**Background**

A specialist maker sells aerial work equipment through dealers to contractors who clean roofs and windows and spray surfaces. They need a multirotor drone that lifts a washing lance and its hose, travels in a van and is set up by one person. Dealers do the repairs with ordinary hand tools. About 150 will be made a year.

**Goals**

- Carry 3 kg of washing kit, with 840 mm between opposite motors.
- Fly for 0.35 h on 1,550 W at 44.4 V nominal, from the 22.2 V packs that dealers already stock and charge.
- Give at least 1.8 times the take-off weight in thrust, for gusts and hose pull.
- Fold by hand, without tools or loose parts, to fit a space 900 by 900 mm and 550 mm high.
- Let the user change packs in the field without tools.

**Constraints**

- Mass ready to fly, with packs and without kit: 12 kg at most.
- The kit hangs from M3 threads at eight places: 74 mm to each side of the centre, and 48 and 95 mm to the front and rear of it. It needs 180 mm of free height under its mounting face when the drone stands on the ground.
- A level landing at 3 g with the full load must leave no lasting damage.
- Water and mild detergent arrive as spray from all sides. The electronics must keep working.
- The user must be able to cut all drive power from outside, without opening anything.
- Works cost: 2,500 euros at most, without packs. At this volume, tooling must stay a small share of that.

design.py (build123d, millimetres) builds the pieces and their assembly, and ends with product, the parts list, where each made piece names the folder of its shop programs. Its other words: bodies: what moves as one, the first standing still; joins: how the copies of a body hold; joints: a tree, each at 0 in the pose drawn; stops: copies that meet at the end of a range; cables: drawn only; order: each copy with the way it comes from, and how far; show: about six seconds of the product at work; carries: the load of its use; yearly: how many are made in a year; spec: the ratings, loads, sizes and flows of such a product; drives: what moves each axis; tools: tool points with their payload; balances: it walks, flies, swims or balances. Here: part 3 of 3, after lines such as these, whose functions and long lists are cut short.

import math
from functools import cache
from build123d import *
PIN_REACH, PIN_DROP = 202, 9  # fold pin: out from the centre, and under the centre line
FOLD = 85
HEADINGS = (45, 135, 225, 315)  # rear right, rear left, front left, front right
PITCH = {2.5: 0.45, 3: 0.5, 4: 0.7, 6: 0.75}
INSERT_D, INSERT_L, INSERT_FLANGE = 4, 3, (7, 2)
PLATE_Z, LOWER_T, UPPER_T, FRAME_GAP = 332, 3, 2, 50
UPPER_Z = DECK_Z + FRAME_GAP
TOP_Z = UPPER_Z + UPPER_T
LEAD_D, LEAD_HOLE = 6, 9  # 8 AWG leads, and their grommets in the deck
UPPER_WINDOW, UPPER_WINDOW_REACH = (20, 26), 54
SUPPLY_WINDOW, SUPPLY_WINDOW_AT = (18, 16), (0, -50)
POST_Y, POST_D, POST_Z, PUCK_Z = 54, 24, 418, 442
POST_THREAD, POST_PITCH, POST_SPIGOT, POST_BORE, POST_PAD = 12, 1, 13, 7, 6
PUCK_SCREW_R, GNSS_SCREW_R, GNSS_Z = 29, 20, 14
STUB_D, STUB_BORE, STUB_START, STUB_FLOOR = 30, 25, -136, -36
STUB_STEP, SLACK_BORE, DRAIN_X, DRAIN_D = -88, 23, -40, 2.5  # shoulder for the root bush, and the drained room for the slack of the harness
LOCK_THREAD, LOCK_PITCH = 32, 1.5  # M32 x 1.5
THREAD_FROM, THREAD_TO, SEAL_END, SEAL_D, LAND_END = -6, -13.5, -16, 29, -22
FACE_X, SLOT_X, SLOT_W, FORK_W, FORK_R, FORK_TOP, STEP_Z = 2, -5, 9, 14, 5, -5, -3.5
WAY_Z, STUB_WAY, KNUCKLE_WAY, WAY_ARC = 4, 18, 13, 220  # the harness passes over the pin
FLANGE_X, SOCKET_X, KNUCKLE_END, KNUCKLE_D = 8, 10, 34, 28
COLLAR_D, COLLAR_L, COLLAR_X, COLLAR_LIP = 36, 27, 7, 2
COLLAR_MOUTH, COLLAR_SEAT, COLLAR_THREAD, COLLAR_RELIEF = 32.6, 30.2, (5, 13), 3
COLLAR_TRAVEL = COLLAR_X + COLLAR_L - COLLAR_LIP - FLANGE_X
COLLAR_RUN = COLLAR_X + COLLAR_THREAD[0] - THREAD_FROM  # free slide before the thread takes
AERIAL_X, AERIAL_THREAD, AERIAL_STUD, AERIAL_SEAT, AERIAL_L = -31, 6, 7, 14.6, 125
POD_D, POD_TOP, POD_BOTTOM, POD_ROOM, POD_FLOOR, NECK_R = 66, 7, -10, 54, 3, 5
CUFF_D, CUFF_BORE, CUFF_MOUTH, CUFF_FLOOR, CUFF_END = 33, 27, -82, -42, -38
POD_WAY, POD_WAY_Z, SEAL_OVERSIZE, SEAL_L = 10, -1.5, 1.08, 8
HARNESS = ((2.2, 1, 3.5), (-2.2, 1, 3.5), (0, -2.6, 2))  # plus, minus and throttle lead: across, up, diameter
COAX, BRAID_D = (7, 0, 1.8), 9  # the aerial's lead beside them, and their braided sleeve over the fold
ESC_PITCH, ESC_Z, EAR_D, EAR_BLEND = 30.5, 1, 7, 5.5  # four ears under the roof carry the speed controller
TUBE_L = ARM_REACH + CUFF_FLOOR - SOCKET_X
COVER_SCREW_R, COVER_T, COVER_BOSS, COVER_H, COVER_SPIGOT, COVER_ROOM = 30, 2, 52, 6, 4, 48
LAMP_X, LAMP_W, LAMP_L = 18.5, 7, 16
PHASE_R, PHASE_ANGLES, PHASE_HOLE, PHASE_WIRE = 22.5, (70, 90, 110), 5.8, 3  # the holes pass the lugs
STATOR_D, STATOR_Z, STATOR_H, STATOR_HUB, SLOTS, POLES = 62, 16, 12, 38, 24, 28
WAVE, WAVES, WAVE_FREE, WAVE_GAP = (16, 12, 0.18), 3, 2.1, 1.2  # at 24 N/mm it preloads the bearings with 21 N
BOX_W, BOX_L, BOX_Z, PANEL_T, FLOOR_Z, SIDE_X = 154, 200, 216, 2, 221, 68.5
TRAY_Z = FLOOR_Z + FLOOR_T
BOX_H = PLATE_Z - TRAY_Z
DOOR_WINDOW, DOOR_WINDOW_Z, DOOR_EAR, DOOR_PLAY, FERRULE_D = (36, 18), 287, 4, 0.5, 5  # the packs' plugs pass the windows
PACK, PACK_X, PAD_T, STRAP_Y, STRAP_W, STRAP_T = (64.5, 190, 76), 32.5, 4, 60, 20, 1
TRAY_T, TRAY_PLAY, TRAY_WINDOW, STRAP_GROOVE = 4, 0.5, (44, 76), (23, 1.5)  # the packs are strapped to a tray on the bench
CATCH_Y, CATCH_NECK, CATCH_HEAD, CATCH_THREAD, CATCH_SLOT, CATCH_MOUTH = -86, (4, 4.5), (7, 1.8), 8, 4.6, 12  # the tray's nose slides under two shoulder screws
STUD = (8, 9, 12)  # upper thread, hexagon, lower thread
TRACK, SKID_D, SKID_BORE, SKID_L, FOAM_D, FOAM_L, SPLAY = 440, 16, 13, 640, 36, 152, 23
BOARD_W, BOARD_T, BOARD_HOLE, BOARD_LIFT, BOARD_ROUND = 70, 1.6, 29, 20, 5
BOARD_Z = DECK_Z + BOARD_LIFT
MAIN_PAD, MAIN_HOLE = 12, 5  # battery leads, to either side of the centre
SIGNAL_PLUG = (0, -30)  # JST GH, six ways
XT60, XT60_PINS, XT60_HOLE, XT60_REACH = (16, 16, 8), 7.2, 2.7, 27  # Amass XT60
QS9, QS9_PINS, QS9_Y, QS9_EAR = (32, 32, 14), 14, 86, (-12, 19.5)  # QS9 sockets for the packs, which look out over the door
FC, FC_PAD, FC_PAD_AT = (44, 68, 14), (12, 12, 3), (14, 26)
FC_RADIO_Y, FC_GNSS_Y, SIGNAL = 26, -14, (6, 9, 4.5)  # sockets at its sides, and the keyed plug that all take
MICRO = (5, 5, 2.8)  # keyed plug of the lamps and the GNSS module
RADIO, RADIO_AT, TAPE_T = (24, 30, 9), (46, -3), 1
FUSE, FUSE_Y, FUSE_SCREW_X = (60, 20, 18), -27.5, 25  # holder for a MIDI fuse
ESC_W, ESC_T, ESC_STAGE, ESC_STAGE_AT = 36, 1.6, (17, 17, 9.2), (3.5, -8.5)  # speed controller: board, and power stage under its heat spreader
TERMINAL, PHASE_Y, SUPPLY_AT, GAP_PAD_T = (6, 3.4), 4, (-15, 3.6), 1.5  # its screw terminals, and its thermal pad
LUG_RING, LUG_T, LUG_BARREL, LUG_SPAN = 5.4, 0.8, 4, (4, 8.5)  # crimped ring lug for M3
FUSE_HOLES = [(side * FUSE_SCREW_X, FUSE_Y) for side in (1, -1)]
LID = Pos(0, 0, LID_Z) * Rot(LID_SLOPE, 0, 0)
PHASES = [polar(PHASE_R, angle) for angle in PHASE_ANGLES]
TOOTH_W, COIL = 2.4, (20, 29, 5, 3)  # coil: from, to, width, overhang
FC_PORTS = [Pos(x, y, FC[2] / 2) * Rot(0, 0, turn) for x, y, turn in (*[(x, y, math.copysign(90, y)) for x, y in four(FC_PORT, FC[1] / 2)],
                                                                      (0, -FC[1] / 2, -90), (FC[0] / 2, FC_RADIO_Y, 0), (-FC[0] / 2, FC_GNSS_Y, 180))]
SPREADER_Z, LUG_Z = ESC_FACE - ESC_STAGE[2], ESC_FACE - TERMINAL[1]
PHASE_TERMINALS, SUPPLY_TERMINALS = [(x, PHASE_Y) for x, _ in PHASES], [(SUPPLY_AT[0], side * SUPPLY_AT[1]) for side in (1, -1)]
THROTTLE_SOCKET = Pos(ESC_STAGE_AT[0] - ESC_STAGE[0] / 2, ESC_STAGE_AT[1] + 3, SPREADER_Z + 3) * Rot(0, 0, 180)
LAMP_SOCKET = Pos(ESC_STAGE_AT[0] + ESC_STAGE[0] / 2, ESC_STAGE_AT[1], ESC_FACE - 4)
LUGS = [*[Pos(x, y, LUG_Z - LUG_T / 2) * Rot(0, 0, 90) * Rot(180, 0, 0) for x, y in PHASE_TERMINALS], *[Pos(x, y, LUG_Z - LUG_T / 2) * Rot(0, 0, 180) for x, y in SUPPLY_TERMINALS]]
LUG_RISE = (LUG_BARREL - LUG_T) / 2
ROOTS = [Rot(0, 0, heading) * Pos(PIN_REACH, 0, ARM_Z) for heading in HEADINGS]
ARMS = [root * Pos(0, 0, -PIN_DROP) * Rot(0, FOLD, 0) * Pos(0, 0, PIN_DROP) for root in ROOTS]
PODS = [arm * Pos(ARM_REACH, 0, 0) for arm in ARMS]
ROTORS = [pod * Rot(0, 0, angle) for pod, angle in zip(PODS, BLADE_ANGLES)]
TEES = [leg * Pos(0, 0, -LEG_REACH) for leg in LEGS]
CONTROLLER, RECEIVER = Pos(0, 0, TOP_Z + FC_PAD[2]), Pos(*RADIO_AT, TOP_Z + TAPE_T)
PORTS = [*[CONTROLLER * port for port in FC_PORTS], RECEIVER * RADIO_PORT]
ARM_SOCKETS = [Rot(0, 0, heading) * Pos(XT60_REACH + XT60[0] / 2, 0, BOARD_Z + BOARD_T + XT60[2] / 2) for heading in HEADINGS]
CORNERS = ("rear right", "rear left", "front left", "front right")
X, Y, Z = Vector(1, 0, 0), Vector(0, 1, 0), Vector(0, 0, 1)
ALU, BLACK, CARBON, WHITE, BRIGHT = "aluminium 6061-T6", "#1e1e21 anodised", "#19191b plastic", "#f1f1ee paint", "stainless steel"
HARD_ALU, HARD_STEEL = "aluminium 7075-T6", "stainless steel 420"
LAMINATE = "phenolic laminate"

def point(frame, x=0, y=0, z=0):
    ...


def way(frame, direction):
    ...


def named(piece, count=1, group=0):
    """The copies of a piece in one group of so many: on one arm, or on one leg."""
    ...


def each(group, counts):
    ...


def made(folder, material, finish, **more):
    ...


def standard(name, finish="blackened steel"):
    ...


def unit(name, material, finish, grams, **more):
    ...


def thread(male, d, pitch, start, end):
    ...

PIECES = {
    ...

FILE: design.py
    "Hinge stub": made("hinge_stub", HARD_ALU, BLACK, threads=[thread(True, LOCK_THREAD, LOCK_PITCH, [THREAD_FROM, 0, 0], [THREAD_TO, 0, 0]),
                                                               thread(False, AERIAL_THREAD, PITCH[6], [AERIAL_X, 0, -AERIAL_SEAT], [AERIAL_X, 0, WAY_Z - STUB_WAY / 2])]),
    "Hinge knuckle": made("hinge_knuckle", HARD_ALU, BLACK),
    "Hinge pin": made("hinge_pin", HARD_STEEL, BRIGHT),
    "Lock collar": made("lock_collar", ALU, BLACK, threads=[thread(False, LOCK_THREAD, LOCK_PITCH, [0, 0, COLLAR_THREAD[0]], [0, 0, COLLAR_THREAD[1]])]),
    "Stop ring": made("stop_ring", ALU, BLACK),
    "Arm tube": made("arm_tube", LAMINATE, CARBON),
    "Reducing sleeve": made("reducing_sleeve", ALU, "aluminium"),
    "Pod": made("pod", ALU, BLACK),
    "Pod cover": made("pod_cover", ALU, BLACK),
    "Motor base": made("motor_base", ALU, BLACK),
    "Race spacer": made("race_spacer", ALU, "aluminium"),
    "Preload bush": made("preload_bush", "stainless steel 303", BRIGHT),
    "Motor shaft": made("motor_shaft", HARD_STEEL, BRIGHT),
    "Motor bell": made("motor_bell", ALU, BLACK),
    "Flux ring": made("flux_ring", "mild steel S235", "black paint"),
    "Propeller cap": made("propeller_cap", ALU, BLACK),
    "Leg socket": made("leg_socket", ALU, BLACK),
    "Leg beam": made("leg_beam", ALU, BLACK),
    "Leg tube": made("leg_tube", LAMINATE, CARBON),
    "Skid tee": made("skid_tee", "PA12", "black plastic"),
    "Skid tube": made("skid_tube", ALU, "#3a3a3d anodised"),
    "Front sleeve": made("foam_sleeve", "foam", "#e8463c foam"),
    "Rear sleeve": made("foam_sleeve", "foam", "#6c6c6e foam"),
    "Corner post": made("corner_post", ALU, BLACK),
    "Box pillar": made("box_pillar", ALU, BLACK),
    "Side panel": made("side_panel", LAMINATE, CARBON),
    "Box floor": made("box_floor", LAMINATE, CARBON),
    "Front panel": made("front_panel", LAMINATE, CARBON),
    "Rear door": made("rear_door", LAMINATE, CARBON),
    "Battery tray": made("battery_tray", LAMINATE, CARBON),
    "Battery pad": made("battery_pad", "foam", "black foam"),
    "Damping pad": made("damping_pad", "foam", "grey foam"),
    "Radio tape": made("radio_tape", "foam", "black foam"),
    "Power board": made("power_board", "FR4", "green"),
    # Screws in metal are set with thread locker, and the nuts of the post with varnish; silicone closes the joints of the puck
    **{name: standard("ISO7380 M3x10") for name in ("Spacer screw", "Saddle screw", "Motor screw", "Post screw", "Pack socket screw", "Fuse screw", "Standoff screw")},
    **{name: standard("ISO7380 M3x8") for name in ("Canopy screw", "Plate screw")},
    "Panel screw": standard("ISO7380 M3x8", BRIGHT),
    "Controller screw": standard("ISO7380 M3x6"),
    "Terminal screw": standard("ISO7380 M3x5", BRIGHT),
    "Lid screw": standard("ISO7380 M3x10"),
    "Clamp screw": standard("ISO7380 M3x25"),
    "Propeller screw": standard("ISO7380 M3x16"),
    "Pod lock screw": standard("ISO7380 M2.5x5", BRIGHT),
    "Cover screw": standard("ISO7380 M2.5x8"),
    "Pod pinch screw": standard("ISO4762 M3x12", BRIGHT),
    "Leg pinch screw": standard("ISO4762 M3x10"),
    "Socket screw": standard("ISO4762 M4x25"),
    "Tee bolt": standard("ISO4762 M3x16"),
    "Tee washer": standard("ISO7089 M3"),
    "Tee nut": standard("ISO10511 M3"),
    "Catch nut": standard("ISO10511 M3"),
    "Post nut": standard("ISO4035 M12x1", BRIGHT),
    "Puck screw": standard("TAPPING 2.2x6.5", BRIGHT),
    "Root dowel": standard("ISO2338 3x8", BRIGHT),
    "Pin clip": standard("DIN6799 3.2", BRIGHT),
    "Shaft clip": standard("DIN6799 6", BRIGHT),
    "Sealing washer": {"bought": "NYLON M3"},
    "Insert": {"bought": "INSERT M3x3"},
    "Canopy foot": unit("flanged knurled heat-set insert M3, body 4 x 3, flange 7 x 2", "brass C360", "brass", 0.7,
                        threads=[thread(False, 3, PITCH[3], [0, 0, INSERT_FLANGE[1]], [0, 0, -INSERT_L])]),
    "Inner race": {"bought": "BEARING 698"},
    "Outer race": {"bought": "BEARING 698"},
    "Collar O-ring": {"bought": "ORING 29x2", "material": "rubber NBR"},
    "Cover O-ring": {"bought": "ORING 51.5x1.5", "material": "rubber EPDM"},
    "Post O-ring": {"bought": "ORING 12x2.5", "material": "rubber EPDM"},
    "Tee pin": unit("slotted spring pin ISO 8752 3 x 30", "stainless spring steel 301", "blackened steel", 1),
    "Socket pin": unit("slotted spring pin ISO 8752 3 x 28", "stainless spring steel 301", "blackened steel", 1),
    "Wave washer": unit(f"wave spring for bearing preload 16 x 12 x 0.18, three waves, {WAVE_FREE} free, 21 N at {WAVE_GAP}", "stainless spring steel 301", BRIGHT, 0.1, flexible=True),
    "Hinge bush": unit("flanged bronze bush 5 x 6 x 4, with stock in its bore for sizing", "phosphor bronze", "bronze", 0.4),
    "Tray catch": unit("slotted shoulder screw M3, shoulder 4 x 4.5", "stainless steel 304", BRIGHT, 1.3, threads=[thread(True, 3, PITCH[3], [0, 0, 0], [0, 0, -CATCH_THREAD])]),
    "Thumb screw": unit("captive knurled panel screw M3 with a spring and a press-in ferrule", "stainless steel 304", BRIGHT, 6,
                        threads=[thread(True, 3, PITCH[3], [0, 0, -PANEL_T], [0, 0, -8])]),
    "Payload stud": unit("hexagon spacer M3, male at both ends, 9 long", "stainless steel 304", BRIGHT, 3,
                         threads=[thread(True, 3, PITCH[3], [0, 0, 0], [0, 0, STUD[0]])]),  # its lower thread is free for the washing kit
    "Board standoff": unit("nylon hexagon standoff M3 x 20", "PA6", "black plastic", 0.5, threads=[thread(False, 3, PITCH[3], [0, 0, 0], [0, 0, BOARD_LIFT])]),
    "Stator core": unit("wound stator 6212, 24 slots, 170 rpm/V, 48 V 1400 W", "electrical steel M270-35A", "grey steel", 135),
    "Stator winding": unit("wound stator 6212, 24 slots, 170 rpm/V, 48 V 1400 W", "copper", "copper", 75),
    "Magnet ring": unit("rotor magnet ring, 28 poles, NdFeB N45SH, 67 x 63 x 12", "neodymium", "nickel", 34),
    "Propeller CCW": unit("carbon propeller 22 x 7, anticlockwise", "carbon fibre", "#2b2b2e plastic", 58),
    "Propeller CW": unit("carbon propeller 22 x 7, clockwise", "carbon fibre", "#2b2b2e plastic", 58),
    "Speed controller": unit("potted sensorless speed controller 12S 40 A, 60 A peak, 30.5 mm mounting, with heat spreader, screw terminals and 5 V lamp output", "FR4",
                             "#1d4d2c plastic", 24, threads=[thread(False, 3, PITCH[3], [x, y, LUG_Z], [x, y, ESC_Z]) for x, y in PHASE_TERMINALS + SUPPLY_TERMINALS]),
    "Gap pad": unit("insulating thermal gap pad 5 W/mK, 17 x 17 x 1.5", "silicone", "grey rubber", 1.3),
    "Ring lug": unit("crimp ring lug M3 for 2.5 mm2, with a sleeve", "copper", "tin", 0.6),
    "Navigation lamp": unit("sealed LED navigation lamp 5 V 0.5 W", "PC", "#e6e6dc plastic", 2),
    "Phase grommet": unit("slit rubber cable grommet 5.8 x 3", "silicone", "black rubber", 0.2),
    "Harness bush": unit("slit three-hole rubber cable seal for a bore of 10, 8 long", "silicone", "black rubber", 0.7),
    "Root bush": unit("slit three-hole rubber cable seal for a bore of 25, 8 long", "rubber EPDM", "black rubber", 4.5),
    "Aerial bush": unit("slit four-hole rubber cable seal for a bore of 25, 8 long", "rubber EPDM", "black rubber", 4.5),
    "Lead grommet": unit("rubber cable grommet 9 x 6", "rubber EPDM", "black rubber", 0.4),
    "Post seal": unit("slit one-hole rubber cable seal for a bore of 7, 8 long", "silicone", "black rubber", 0.4),
    "Battery pack": unit("lithium polymer pack 6S 22.2 V 16 Ah 25C with protection board and thermistor", "lithium polymer", "#1e5fb4 plastic", 1900),
    "Battery strap": unit("hook-and-loop battery strap 20 mm", "fabric", "black fabric", 8, flexible=True),
    "Pack socket": unit("QS9 socket in a screw-on holder, 160 A, 300 A peak", "PA6", "black plastic", 28,
                        threads=[thread(False, 3, PITCH[3], [QS9_EAR[0], y, QS9[2] / 2], [QS9_EAR[0], y, -QS9[2] / 2]) for y in (QS9_EAR[1], -QS9_EAR[1])]),
    "Pack plug": unit("QS9 anti-spark plug 160 A, 300 A peak", "PA6", "red plastic", 24),
    "Main fuse": unit("bolt-down fuse MIDI 125 A 58 V in a holder with a snap-on cover", "PA6", "black plastic", 30,
                      threads=[thread(False, 3, PITCH[3], [x, 0, FUSE[2]], [x, 0, FUSE[2] / 2]) for x, _ in FUSE_HOLES]),
    **{name: unit("keyed latching signal plug, 1.25 mm pitch", "PA6", "white plastic", 0.3) for name in ("Signal plug", "Throttle plug")},
    "Micro plug": unit("keyed signal plug, four ways, 1 mm pitch", "PA6", "white plastic", 0.1),
    "Arm socket": unit("XT60PW board socket 60 A", "PA6", "yellow plastic", 5),
    "Arm plug": unit("XT60 plug 60 A", "PA6", "yellow plastic", 4),
    "Arm fuse": unit("surface-mount power fuse 60 A 75 V, opening within 0.3 s at 400 A", "FR4", "white plastic", 1.5),
    "Flight controller": unit("flight controller 5 V 2.5 W with gyroscopes, accelerometers, barometer and status lamp", "aluminium", "#d9742b plastic", 70),
    "Radio receiver": unit("2.4 GHz radio receiver 5 V 1.5 W", "ABS", "dark grey plastic", 20),
    "GNSS module": unit("GNSS receiver and compass module 5 V 0.4 W with patch antenna", "FR4", "#1d4d2c plastic", 22),
    "Aerial": unit("2.4 GHz whip antenna with M6 bulkhead stud", "TPU", "black plastic", 12, threads=[thread(True, AERIAL_THREAD, PITCH[6], [0, 0, 0], [0, 0, AERIAL_STUD])]),
}

ON_ARM = {"Hinge knuckle": 1, "Stop ring": 1, "Arm tube": 1, "Reducing sleeve": 1, "Pod": 1, "Pod pinch screw": 2, "Pod lock screw": 2, "Pod cover": 1,
          "Cover O-ring": 1, "Cover screw": 4, "Speed controller": 1, "Navigation lamp": 1, "Phase grommet": 3, "Harness bush": 1, "Motor base": 1, "Motor screw": 4,
          "Stator core": 1, "Stator winding": 1, "Outer race": 2, "Race spacer": 1, "Hinge bush": 2, "Controller screw": 4, "Ring lug": 5, "Terminal screw": 5, "Gap pad": 1,
          "Throttle plug": 1, "Micro plug": 1}
ON_ROTOR = {"Inner race": 2, "Motor shaft": 1, "Preload bush": 1, "Wave washer": 1, "Shaft clip": 1, "Motor bell": 1, "Flux ring": 1, "Magnet ring": 1,
            "Propeller cap": 1, "Propeller screw": 4}
PROPELLERS = ["Propeller CCW-1", "Propeller CW-1", "Propeller CCW-2", "Propeller CW-2"]
ROOT_BUSHES = [*named("Root bush", 3), "Aerial bush-1"]
SPIN = (1, -1, 1, -1)
ARM_JOINS = [("Arm tube", "Hinge knuckle", "glue"), ("Stop ring", "Arm tube", "glue"), ("Reducing sleeve", "Arm tube", "clamp"), ("Pod", "Reducing sleeve", "clamp"),
             ("Gap pad", "Speed controller", "glue"), ("Throttle plug", "Speed controller", "press"), ("Micro plug", "Speed controller", "press"),
             ("Hinge pin", "Hinge stub", "press"), ("Arm boot", "Hinge stub", "press"), ("Navigation lamp", "Pod cover", "glue"), ("Harness bush", "Pod", "press"),
             ("Stator core", "Motor base", "glue"), ("Motor shaft", "Motor bell", "press"), ("Flux ring", "Motor bell", "glue"), ("Magnet ring", "Flux ring", "glue"),
             ("Pin clip", "Hinge pin", "snap"), ("Shaft clip", "Motor shaft", "snap"), ("Arm fuse", "Power board", "solder"), ("Arm socket", "Power board", "solder"), ("Arm plug", "Arm socket", "press"),
             ("Damping pad", "Upper plate", "glue"), ("Damping pad", "Flight controller", "glue")]
SINGLE = ("Power board", "Upper plate", "Flight controller")

BODIES, JOINTS, STOPS, DRIVES = {"frame": []}, [], [], []
JOINS = [*[[f"{a}-{k + 1}", f"{b}-{1 if b in SINGLE else k + 1}", how] for k in range(4) for a, b, how in ARM_JOINS],
         *[[grommet, f"Motor base-{k + 1}", "press"] for k in range(4) for grommet in named("Phase grommet", 3, k)],
         *[[race, f"Motor base-{k + 1}", "glue"] for k in range(4) for race in named("Outer race", 2, k)],
         *[[dowel, saddle, "press"] for dowel, saddle in zip(named("Root dowel", 8), named("Root saddle", 8))],
         *[[insert, "Canopy-1", "press"] for insert in (*named("Insert", 3), *named("Canopy foot", 4))],
         *[[eye, f"Hinge knuckle-{k + 1}", "press"] for k in range(4) for eye in named("Hinge bush", 2, k)],
         *[[seal, stub, "press"] for seal, stub in zip(ROOT_BUSHES, named("Hinge stub", 4))],
         *[[grommet, "Lower plate-1", "press"] for grommet in named("Lead grommet", 2)],
         *[[screw, "Rear door-1", "press"] for screw in named("Thumb screw", 4)],
         *[[f"{a}-{i + 1}", f"{b}-{i + 1}", how] for i in range(2) for a, b, how in
           (("Leg socket", "Leg tube", "clamp"), ("Skid tee", "Leg tube", "clamp"), ("Skid tee", "Skid tube", "clamp"), ("Tee pin", "Skid tee", "press"),
            ("Socket pin", "Leg socket", "press"), ("Pack plug", "Pack socket", "press"))],
         *[[plug, socket, "press"] for plug, socket in zip(named("Signal plug", len(PORTS)), len(FC_PORTS) * ["Flight controller-1"] + ["Radio receiver-1"])],
         *[[f"{end} sleeve-{i + 1}", f"Skid tube-{i + 1}", "press"] for end in ("Front", "Rear") for i in range(2)],
         *[[strap, held, "tie"] for strap in named("Battery strap", 2) for held in (*named("Battery pack", 2), "Battery tray-1")],
         ["Lid lens-1", "Lid-1", "glue"], ["Lid gasket-1", "Lid-1", "glue"], ["Battery pad-1", "Battery tray-1", "glue"], ["Deck gasket-1", "Lower plate-1", "glue"],
         ["Radio tape-1", "Upper plate-1", "glue"], ["Radio tape-1", "Radio receiver-1", "glue"], ["Micro plug-5", "GNSS module-1", "press"],
         ["Post seal-1", "Puck post-1", "press"]]

for k, corner in enumerate(CORNERS):
    n, raised = k + 1, {f"{corner} fold": -FOLD}
    BODIES |= {f"{corner} arm": each(k, ON_ARM), f"{corner} collar": [f"Lock collar-{n}"], f"{corner} rotor": [*each(k, ON_ROTOR), PROPELLERS[k]]}
    JOINTS += [{"name": f"{corner} fold", "type": "hinge", "on": "frame", "moves": f"{corner} arm", "at": point(ROOTS[k], z=-PIN_DROP), "axis": way(ROOTS[k], Y),
                "range": [-FOLD, 0], "holds_by": [f"Hinge bush-{2 * n}", f"Hinge pin-{n}"]},  # moved by hand against the bushes; in flight the collar holds it
               # The collar slides freely, and screws onto the stub for its last four turns
               {"name": f"{corner} lock", "type": "turn-slide", "on": f"{corner} arm", "moves": f"{corner} collar", "at": point(ARMS[k], COLLAR_X),
                "axis": way(ARMS[k], -X), "range": [0, COLLAR_TRAVEL], "after": raised, "holds_by": [f"Lock collar-{n}", f"Collar O-ring-{n}"]},
               {"name": f"{corner} spin", "type": "hinge", "on": f"{corner} arm", "moves": f"{corner} rotor", "at": point(PODS[k], z=STATOR_Z),
                "axis": way(PODS[k], Z), "after": raised}]
    STOPS += [{"joint": f"{corner} fold", "at": angle, "between": [f"Hinge knuckle-{n}", f"Hinge stub-{n}"]} for angle in (-FOLD, 0)]
    DRIVES += [{"joint": f"{corner} spin", "by": [f"Stator core-{n}", f"Magnet ring-{n}"], "rated": 1.5, "peak": 3, "speed": 6500 * 6, "brake": False}]


def lead(d, finish, *points):
    """A cable through points, each given as body, frame, place and direction."""
    return {"d": d, "finish": finish, "through": [[body, point(frame, *place), way(frame, Vector(*along).normalized())] for body, frame, place, along in points]}


def plugged(port, leaving=1):
    """The back of a signal plug, as a point of its lead."""
    return "frame", port, (SIGNAL[0] / 2, 0, 0), X * leaving


def fixed(place, along):
    return "frame", Location(), place, along


# Supply: two 6S 16 Ah packs in series through a 125 A fuse, 44.4 V, 35 A in hover; the flight controller holds it to 120 A. 8 AWG leads reach the power board.
# Stop: the two 160 A anti-spark plugs stand outside the shut door, go in last and come out first. Pulling either cuts all four drives.
# 44.4 V rail, behind the board's shunts: a 60 A fuse, an XT60 plug and two 14 AWG wires to each speed controller (30 A at full thrust; it limits itself to 60 A),
# and the three sleeved 2.5 mm2 tails of its stator. The board's clamp holds surges to 83 V, and its parts on this rail bear 100 V, but for the fuses: their 75 V is what they can break, and full packs give 50.4 V.
# 5 V rail, 2 A, from the board's regulator behind its own fuse and a 56 V limiter: flight controller, and through it receiver and GNSS module. Each lamp takes 5 V from its speed controller.
# Signals: a throttle lead from the flight controller to each speed controller, which stops when the signal ends or the pilot sends motor stop. No brakes, no encoders.
# Each arm harness is threaded from the root, lugs and throttle plug first. The root bush and the pod's bush grip it, and the 19 mm that the fold draws out
# slide back into the bore of the stub.
CABLES = []
for k, corner in enumerate(CORNERS):
    root, arm, pod, limb, turn = ROOTS[k], ARMS[k], PODS[k], f"{corner} arm", Rot(0, 0, HEADINGS[k])
    plug = (XT60_REACH + XT60[0] * 7 / 4, BOARD_Z + BOARD_T + XT60[2] / 2)
    for (across, up, d), lug in zip(HARNESS, (*LUGS[3:], None)):
        if lug:
            start, end = [("frame", turn, (plug[0], math.copysign(XT60_PINS / 2, across), plug[1]), X)], [(limb, pod * lug, (LUG_SPAN[1], 0, LUG_RISE), -X)]
        else:
            start = [plugged(PORTS[k]), ("frame", turn, (UPPER_WINDOW_REACH + 2, SPIN[k] * 8, UPPER_Z), (0.2, -0.5 * SPIN[k], -1)), ("frame", root, (STUB_START + 6, 0, 6), (1, 0, -0.4))]
            end = [(limb, pod, (-COVER_ROOM / 2, 0, POD_BOTTOM + COVER_SPIGOT + 1.3), (1, 0, -0.2)), (limb, pod, (SUPPLY_AT[0], -2.5, SPREADER_Z + 2), (1, -0.6, 0)),
                   (limb, pod * THROTTLE_SOCKET, (SIGNAL[0] / 2, 0, 0), -X)]
        CABLES.append(lead(d, "black rubber", *start, *[("frame", root, (x, across, up), X) for x in (STUB_STEP - SEAL_L, STUB_STEP)],
                           *[("frame", root, (x, across, WAY_Z + up), X) for x in (STUB_FLOOR - 8, SLOT_X)],
                           *[(limb, arm, (x, across, WAY_Z + up), X) for x in (SOCKET_X - 4, SOCKET_X + 6)],
                           *[(limb, pod, (x, across, POD_WAY_Z + up), X) for x in (CUFF_MOUTH, CUFF_FLOOR - 2, CUFF_FLOOR + SEAL_L)], *end))
    CABLES.append(lead(BRAID_D, "black fabric", *[("frame", root, (x, 0, WAY_Z), X) for x in (LAND_END, SLOT_X)],  # braided sleeve over the fold
                       *[(limb, arm, (x, 0, WAY_Z), X) for x in (SOCKET_X - 4, SOCKET_X + 6)]))
    for (x, y), lug in zip(PHASES, LUGS):
        CABLES.append(lead(PHASE_WIRE, "black rubber", (limb, pod, (x, y, STATOR_Z - COIL[3] - 0.5), -Z), (limb, pod, (x, y, POD_TOP - POD_FLOOR - 1), -Z),
                           (limb, pod * lug, (LUG_SPAN[1], 0, LUG_RISE), -X)))
    for side in (-1, 1):  # lamp, with a loop that lets the cover down
        CABLES.append(lead(0.8, "red rubber", (limb, pod * LAMP_SOCKET, (MICRO[0] / 2, 0, side * 0.5), X), (limb, pod, (LAMP_X + 4, -2, side * 0.5 - 3), Y),
                           (limb, pod, (LAMP_X, 10, side * 0.5 - 3), -X), (limb, pod, (ESC_W / 2 - 4, 5, side * 0.5 - 4), -Y), (limb, pod, (LAMP_X, side, POD_BOTTOM + 1), -Z)))

QS9_Z, QS9_BACK, QS9_FRONT = PLATE_Z - QS9[2] / 2, QS9_Y + QS9[0] * 5 / 4, QS9_Y - QS9[0] / 2
INNER_PIN, OUTER_PIN, LEAD_BEND = PACK_X - QS9_PINS / 2, PACK_X + QS9_PINS / 2, 3 * LEAD_D
SUPPLY_PORT, RECEIVER_PORT, GNSS_PORT, RECEIVER_SOCKET = PORTS[4:]
CABLES += [
    *[lead(LEAD_D, f"{colour} rubber", *[fixed((x, y, DOOR_WINDOW_Z), Y) for y in (PACK[1] / 2, QS9_BACK)],  # packs
           fixed((x, QS9_BACK + (QS9_Z - DOOR_WINDOW_Z) / 2, (QS9_Z + DOOR_WINDOW_Z) / 2), Z), fixed((x, QS9_BACK, QS9_Z), -Y))
      for x, colour in ((INNER_PIN, "black"), (OUTER_PIN, "red"), (-INNER_PIN, "red"), (-OUTER_PIN, "black"))],
    *[lead(LEAD_D, "black rubber", fixed((side * OUTER_PIN, QS9_FRONT, QS9_Z), -Y), fixed((side * (FUSE[0] / 2 + LEAD_BEND), FUSE_Y + LEAD_BEND, PLATE_Z - FUSE[2] / 2), -Y),
           fixed((side * FUSE[0] / 2, FUSE_Y, PLATE_Z - FUSE[2] / 2), X * -side)) for side in (1, -1)],  # from one pack through the fuse to the other
    # Each lead to the board is laced under the fuse lead of its side, so that their fields cancel at the compass
    *[lead(LEAD_D, f"{colour} rubber", fixed((side * INNER_PIN, QS9_FRONT, QS9_Z), -Y), fixed((side * (MAIN_PAD + 2 * LEAD_BEND), LEAD_BEND, PLATE_Z - LEAD_BEND), -Y),
           fixed((side * (MAIN_PAD + LEAD_BEND), 0, PLATE_Z - LEAD_BEND), X * -side),
           *[fixed((side * MAIN_PAD, 0, z), Z) for z in (PLATE_Z, BOARD_Z)]) for side, colour in ((-1, "red"), (1, "black"))],
    lead(3, "red rubber", fixed((*SIGNAL_PLUG, BOARD_Z + BOARD_T), Z), fixed((*SUPPLY_WINDOW_AT, UPPER_Z), Z), plugged(SUPPLY_PORT, -1)),  # 5 V, battery volts and current
    lead(2.5, "black rubber", plugged(RECEIVER_PORT), plugged(RECEIVER_SOCKET, -1)),
    lead(2.5, "black rubber", plugged(GNSS_PORT), fixed((-FC[0], 5, TOP_Z + 12), Y), fixed((-FC[0] / 2 - 4, POST_Y - 12, TOP_Z + 15), X + Y),  # slack to lift the lid
         fixed((-9, POST_Y, TOP_Z + 11), X), fixed((0, POST_Y, POST_Z - POST_SPIGOT + 2), Z), fixed((0, POST_Y, PUCK_Z + GNSS_Z - MICRO[0]), Z)),
    lead(COAX[2], "black rubber", ("frame", RECEIVER, (0, -RADIO[1] / 2 - 3, RADIO[2] / 2), -Y),  # coaxial lead to the aerial
         ("frame", Rot(0, 0, HEADINGS[3]), (UPPER_WINDOW_REACH + 2, 6, UPPER_Z), -Z), ("frame", ROOTS[3], (STUB_START + 8, 7, 6), X),
         *[("frame", ROOTS[3], (x, *COAX[:2]), X) for x in (STUB_STEP - SEAL_L, STUB_STEP)],
         ("frame", ROOTS[3], (AERIAL_X - 7, 0, -1.5), X), ("frame", ROOTS[3], (AERIAL_X, 0, AERIAL_STUD - AERIAL_SEAT), -Z)),
]


def put(names, frame=Location(), toward=Z, travel=40, **more):
    return {"put": [names] if isinstance(names, str) else names, "from": way(frame, toward), "travel": travel, **more}


def aside(name, steps, frame=Location(), toward=Z, travel=60):
    return [{"group": name, "steps": steps}, put(f"@{name}", frame, toward, travel)]


def arm_steps(k):
    """One arm with its hinge, pod and motor, built on the bench."""
    n, root, arm, pod = k + 1, ROOTS[k], ARMS[k], PODS[k]
    inner, outer = named("Inner race", 2, k), named("Outer race", 2, k)
    bell = [{"put": [f"Motor bell-{n}"]}, put(f"Motor shaft-{n}", pod, Z, 45), put(f"Flux ring-{n}", pod, -Z), put(f"Magnet ring-{n}", pod, -Z),
            put(f"Wave washer-{n}", pod, -Z), put(f"Preload bush-{n}", pod, -Z)]
    motor = [{"put": [f"Motor base-{n}"]}, put([inner[1], outer[1]], pod, -Z), put(f"Race spacer-{n}", pod, -Z), put([inner[0], outer[0]], pod, -Z),
             put([f"Stator core-{n}", f"Stator winding-{n}"], pod), *aside(f"bell {n}", bell, pod), put(f"Shaft clip-{n}", ROTORS[k], -X, 15)]
    cover = [{"put": [f"Pod cover-{n}"]}, put(f"Cover O-ring-{n}", pod), put(f"Navigation lamp-{n}", pod)]
    locks, eyes = named("Pod lock screw", 2, k), named("Hinge bush", 2, k)
    drive = [{"put": [f"Pod-{n}"]}, *aside(f"motor {n}", motor, pod), put(named("Motor screw", 4, k), pod, -Z), put(named("Phase grommet", 3, k), pod, -Z),
             put(f"Speed controller-{n}", pod, -Z), put(named("Controller screw", 4, k), pod, -Z), put(f"Harness bush-{n}", pod, -X, 65), put(f"Reducing sleeve-{n}", pod, -X, 60)]
    stub = [{"put": [f"Hinge stub-{n}"]}, put(f"Collar O-ring-{n}", root, X), put(f"Arm boot-{n}", root, -X, 90)]
    return [{"put": [f"Hinge knuckle-{n}"]}, put(eyes[0], arm, Y, 15), put(eyes[1], arm, -Y, 15), put(f"Lock collar-{n}", arm, X), put(f"Arm tube-{n}", arm, X),
            put(f"Stop ring-{n}", arm, X, TUBE_L), *aside(f"stub {n}", stub, root, -X), put(f"Hinge pin-{n}", root, Y), put(f"Pin clip-{n}", root, -Z, 15),
            *([put("Aerial-1", root, -Z, 10)] if k == 3 else []),
            *aside(f"drive {n}", drive, arm, X), put(locks[0], pod, Y), put(locks[1], pod, -Y), put(named("Pod pinch screw", 2, k), pod, Y),
            put(named("Ring lug", 5, k), pod, -Z), put(named("Terminal screw", 5, k), pod, -Z), put(f"Throttle plug-{n}", pod * THROTTLE_SOCKET, X, 4),
            put(f"Micro plug-{n}", pod * LAMP_SOCKET, X, 4), put(f"Gap pad-{n}", pod, -Z), *aside(f"cover {n}", cover, pod, -Z), put(named("Cover screw", 4, k), pod, -Z),
            put(ROOT_BUSHES[k], root, -X, 55)]


def gear_steps(i):
    tee = TEES[i]
    skid = [{"put": [f"Skid tee-{i + 1}"]}, put(f"Skid tube-{i + 1}", tee, Y, SKID_L), put(f"Leg tube-{i + 1}", tee), put(f"Tee pin-{i + 1}", tee, X),
            put(named("Tee washer", 2, 2 * i), tee, X), put(named("Tee bolt", 2, i), tee, X), put(named("Tee washer", 2, 2 * i + 1), tee, -X),
            put(named("Tee nut", 2, i), tee, -X), put(f"Front sleeve-{i + 1}", toward=-Y, travel=FOAM_L + 10), put(f"Rear sleeve-{i + 1}", toward=Y, travel=FOAM_L + 10)]
    return [*aside(f"leg {i + 1}", skid, tee, -Z), put(f"Socket pin-{i + 1}", tee, Y), put(f"Leg pinch screw-{i + 1}", tee, Y)]


BOARD_STEPS = [{"put": ["Power board-1"]}, put(named("Arm fuse", 4)), put(named("Arm socket", 4))]
CANOPY_STEPS = [{"put": ["Canopy-1"]}, put(named("Canopy foot", 4), toward=-Z), put(named("Insert", 3), LID)]
GNSS_STEPS = [{"put": ["GNSS module-1"]}, put("Micro plug-5", toward=-Z, travel=10)]
PUCK_STEPS = [{"put": ["Puck post-1"]}, put("Puck base-1"), put("Post nut-2"), *aside("module", GNSS_STEPS), put(named("Puck screw", 3)), put("Puck cap-1"),
              put(named("Puck screw", 3, 1), toward=-Z), put("Post seal-1", toward=-Z, travel=20)]
LID_STEPS = [{"put": ["Lid-1"]}, put("Lid gasket-1", LID, -Z), put("Lid lens-1", LID), put("Post O-ring-1"), *aside("puck", PUCK_STEPS), put("Post nut-1", toward=-Z)]
FLOOR_STEPS = [{"put": ["Box floor-1"]}, put(named("Tray catch", 2)), put(named("Catch nut", 2), toward=-Z)]
TRAY_STEPS = [{"put": ["Battery tray-1"]}, put("Battery pad-1"), put(named("Battery pack", 2)), {"put": named("Battery strap", 2), "in_place": "tied"}]
DOOR_STEPS = [{"put": ["Rear door-1"]}, put(named("Thumb screw", 4), toward=Y, travel=15)]
PLUG_STEPS = [put(f"Signal plug-{i + 1}", port, X, 8) for i, port in enumerate(PORTS)]
GNSS_STEP = PLUG_STEPS.pop(PORTS.index(GNSS_PORT))  # through the hatch, as the lid goes on
ORDER = [{"put": ["Lower plate-1"]}, put(named("Lead grommet", 2)), put(named("Root saddle", 8)), put(named("Saddle screw", 16), toward=-Z), put(named("Root dowel", 8)),
         put(named("Frame spacer", 4)), put(named("Spacer screw", 4), toward=-Z), put(named("Board standoff", 4)), put(named("Standoff screw", 4), toward=-Z),
         put(named("Pack socket", 2), toward=-Z), put(named("Pack socket screw", 4)), put("Main fuse-1", toward=-Z), put(named("Fuse screw", 2)),
         put(named("Leg socket", 2), toward=-Z), put(named("Leg beam", 2)), put(named("Socket screw", 8)),
         *gear_steps(0), *gear_steps(1), put([*named("Corner post", 4), *named("Box pillar", 4)], toward=-Z), put(named("Post screw", 8)),
         *aside("board", BOARD_STEPS), put(named("Standoff screw", 4, 1)), put("Deck gasket-1"),
         *[step for k in range(4) for step in aside(f"arm {k + 1}", arm_steps(k), travel=120)],
         *[put(f"Arm plug-{k + 1}", ARM_SOCKETS[k], X, 10) for k in range(4)],
         put(named("Root cap", 8)), put(named("Clamp screw", 16)), put("Upper plate-1"), put(named("Plate screw", 16)), put(named("Spacer screw", 4, 1)),
         put([*named("Damping pad", 4), "Radio tape-1"]), put(["Flight controller-1", "Radio receiver-1"]), *PLUG_STEPS,
         *aside("canopy", CANOPY_STEPS, travel=90), put(named("Canopy screw", 4), toward=-Z), GNSS_STEP, *aside("lid", LID_STEPS, LID),
         put(named("Sealing washer", 3), LID, travel=15), put(named("Lid screw", 3), LID, travel=15),
         put(named("Side panel", 2), toward=-Z, travel=BOX_H + 10), *aside("floor", FLOOR_STEPS, toward=-Z),
         put(named("Payload stud", 8), toward=-Z), put("Front panel-1", toward=-Y, travel=20), put(named("Panel screw", 4), toward=-Y, travel=15),
         *[step for k in range(4) for step in (put(PROPELLERS[k], PODS[k]), put(f"Propeller cap-{k + 1}", PODS[k]), put(named("Propeller screw", 4, k), PODS[k]))],
         *aside("tray", TRAY_STEPS, toward=Y, travel=BOX_L + 10), *aside("door", DOOR_STEPS, toward=Y), put(named("Pack plug", 2), toward=Y)]


def all_arms(joint, value, signs=(1, 1, 1, 1)):
    return {f"{corner} {joint}": value * sign for corner, sign in zip(CORNERS, signs)}


product = {
    "name": "Folding quadcopter for cleaning and spraying, 840 mm",
    "yearly": 150,
    "pieces": PIECES,
    "bodies": BODIES,
    "joins": JOINS,
    "joints": JOINTS,
    "stops": STOPS,
    "drives": DRIVES,
    "tools": [{"on": "Box floor-1", "at": [0, 0, FLOOR_Z - STUD[1]], "payload_kg": 3}],  # lance and hose hang on the studs
    "balances": True,
    "cables": CABLES,
    "order": ORDER,
    "show": [{"move": all_arms("fold", -FOLD), "seconds": 1.5},
             {"move": all_arms("lock.slide", COLLAR_RUN), "seconds": 0.5},
             {"move": all_arms("lock.slide", COLLAR_TRAVEL) | all_arms("lock.turn", 360 * (COLLAR_TRAVEL - COLLAR_RUN) / LOCK_PITCH), "seconds": 1.2},
             {"move": all_arms("spin", 2880, SPIN), "seconds": 3, "steady": True}],
    "carries": [{"on": ["Box floor-1"], "newtons": 30}],
    "spec": {"grams": 10100, "volts": 44.4, "watts": 1550, "run_hours": 0.35,
             "loads": [{"joint": "rear right fold", "newton_metres": 17}, {"joint": "rear right spin", "newton_metres": 3},  # full thrust, and peak torque
                       {"on": "Battery tray-1", "newtons": 200, "way": [0, 0, -1], "at": [0, 0, TRAY_Z + TRAY_T]}]},  # packs and payload in a landing at 3 g
}
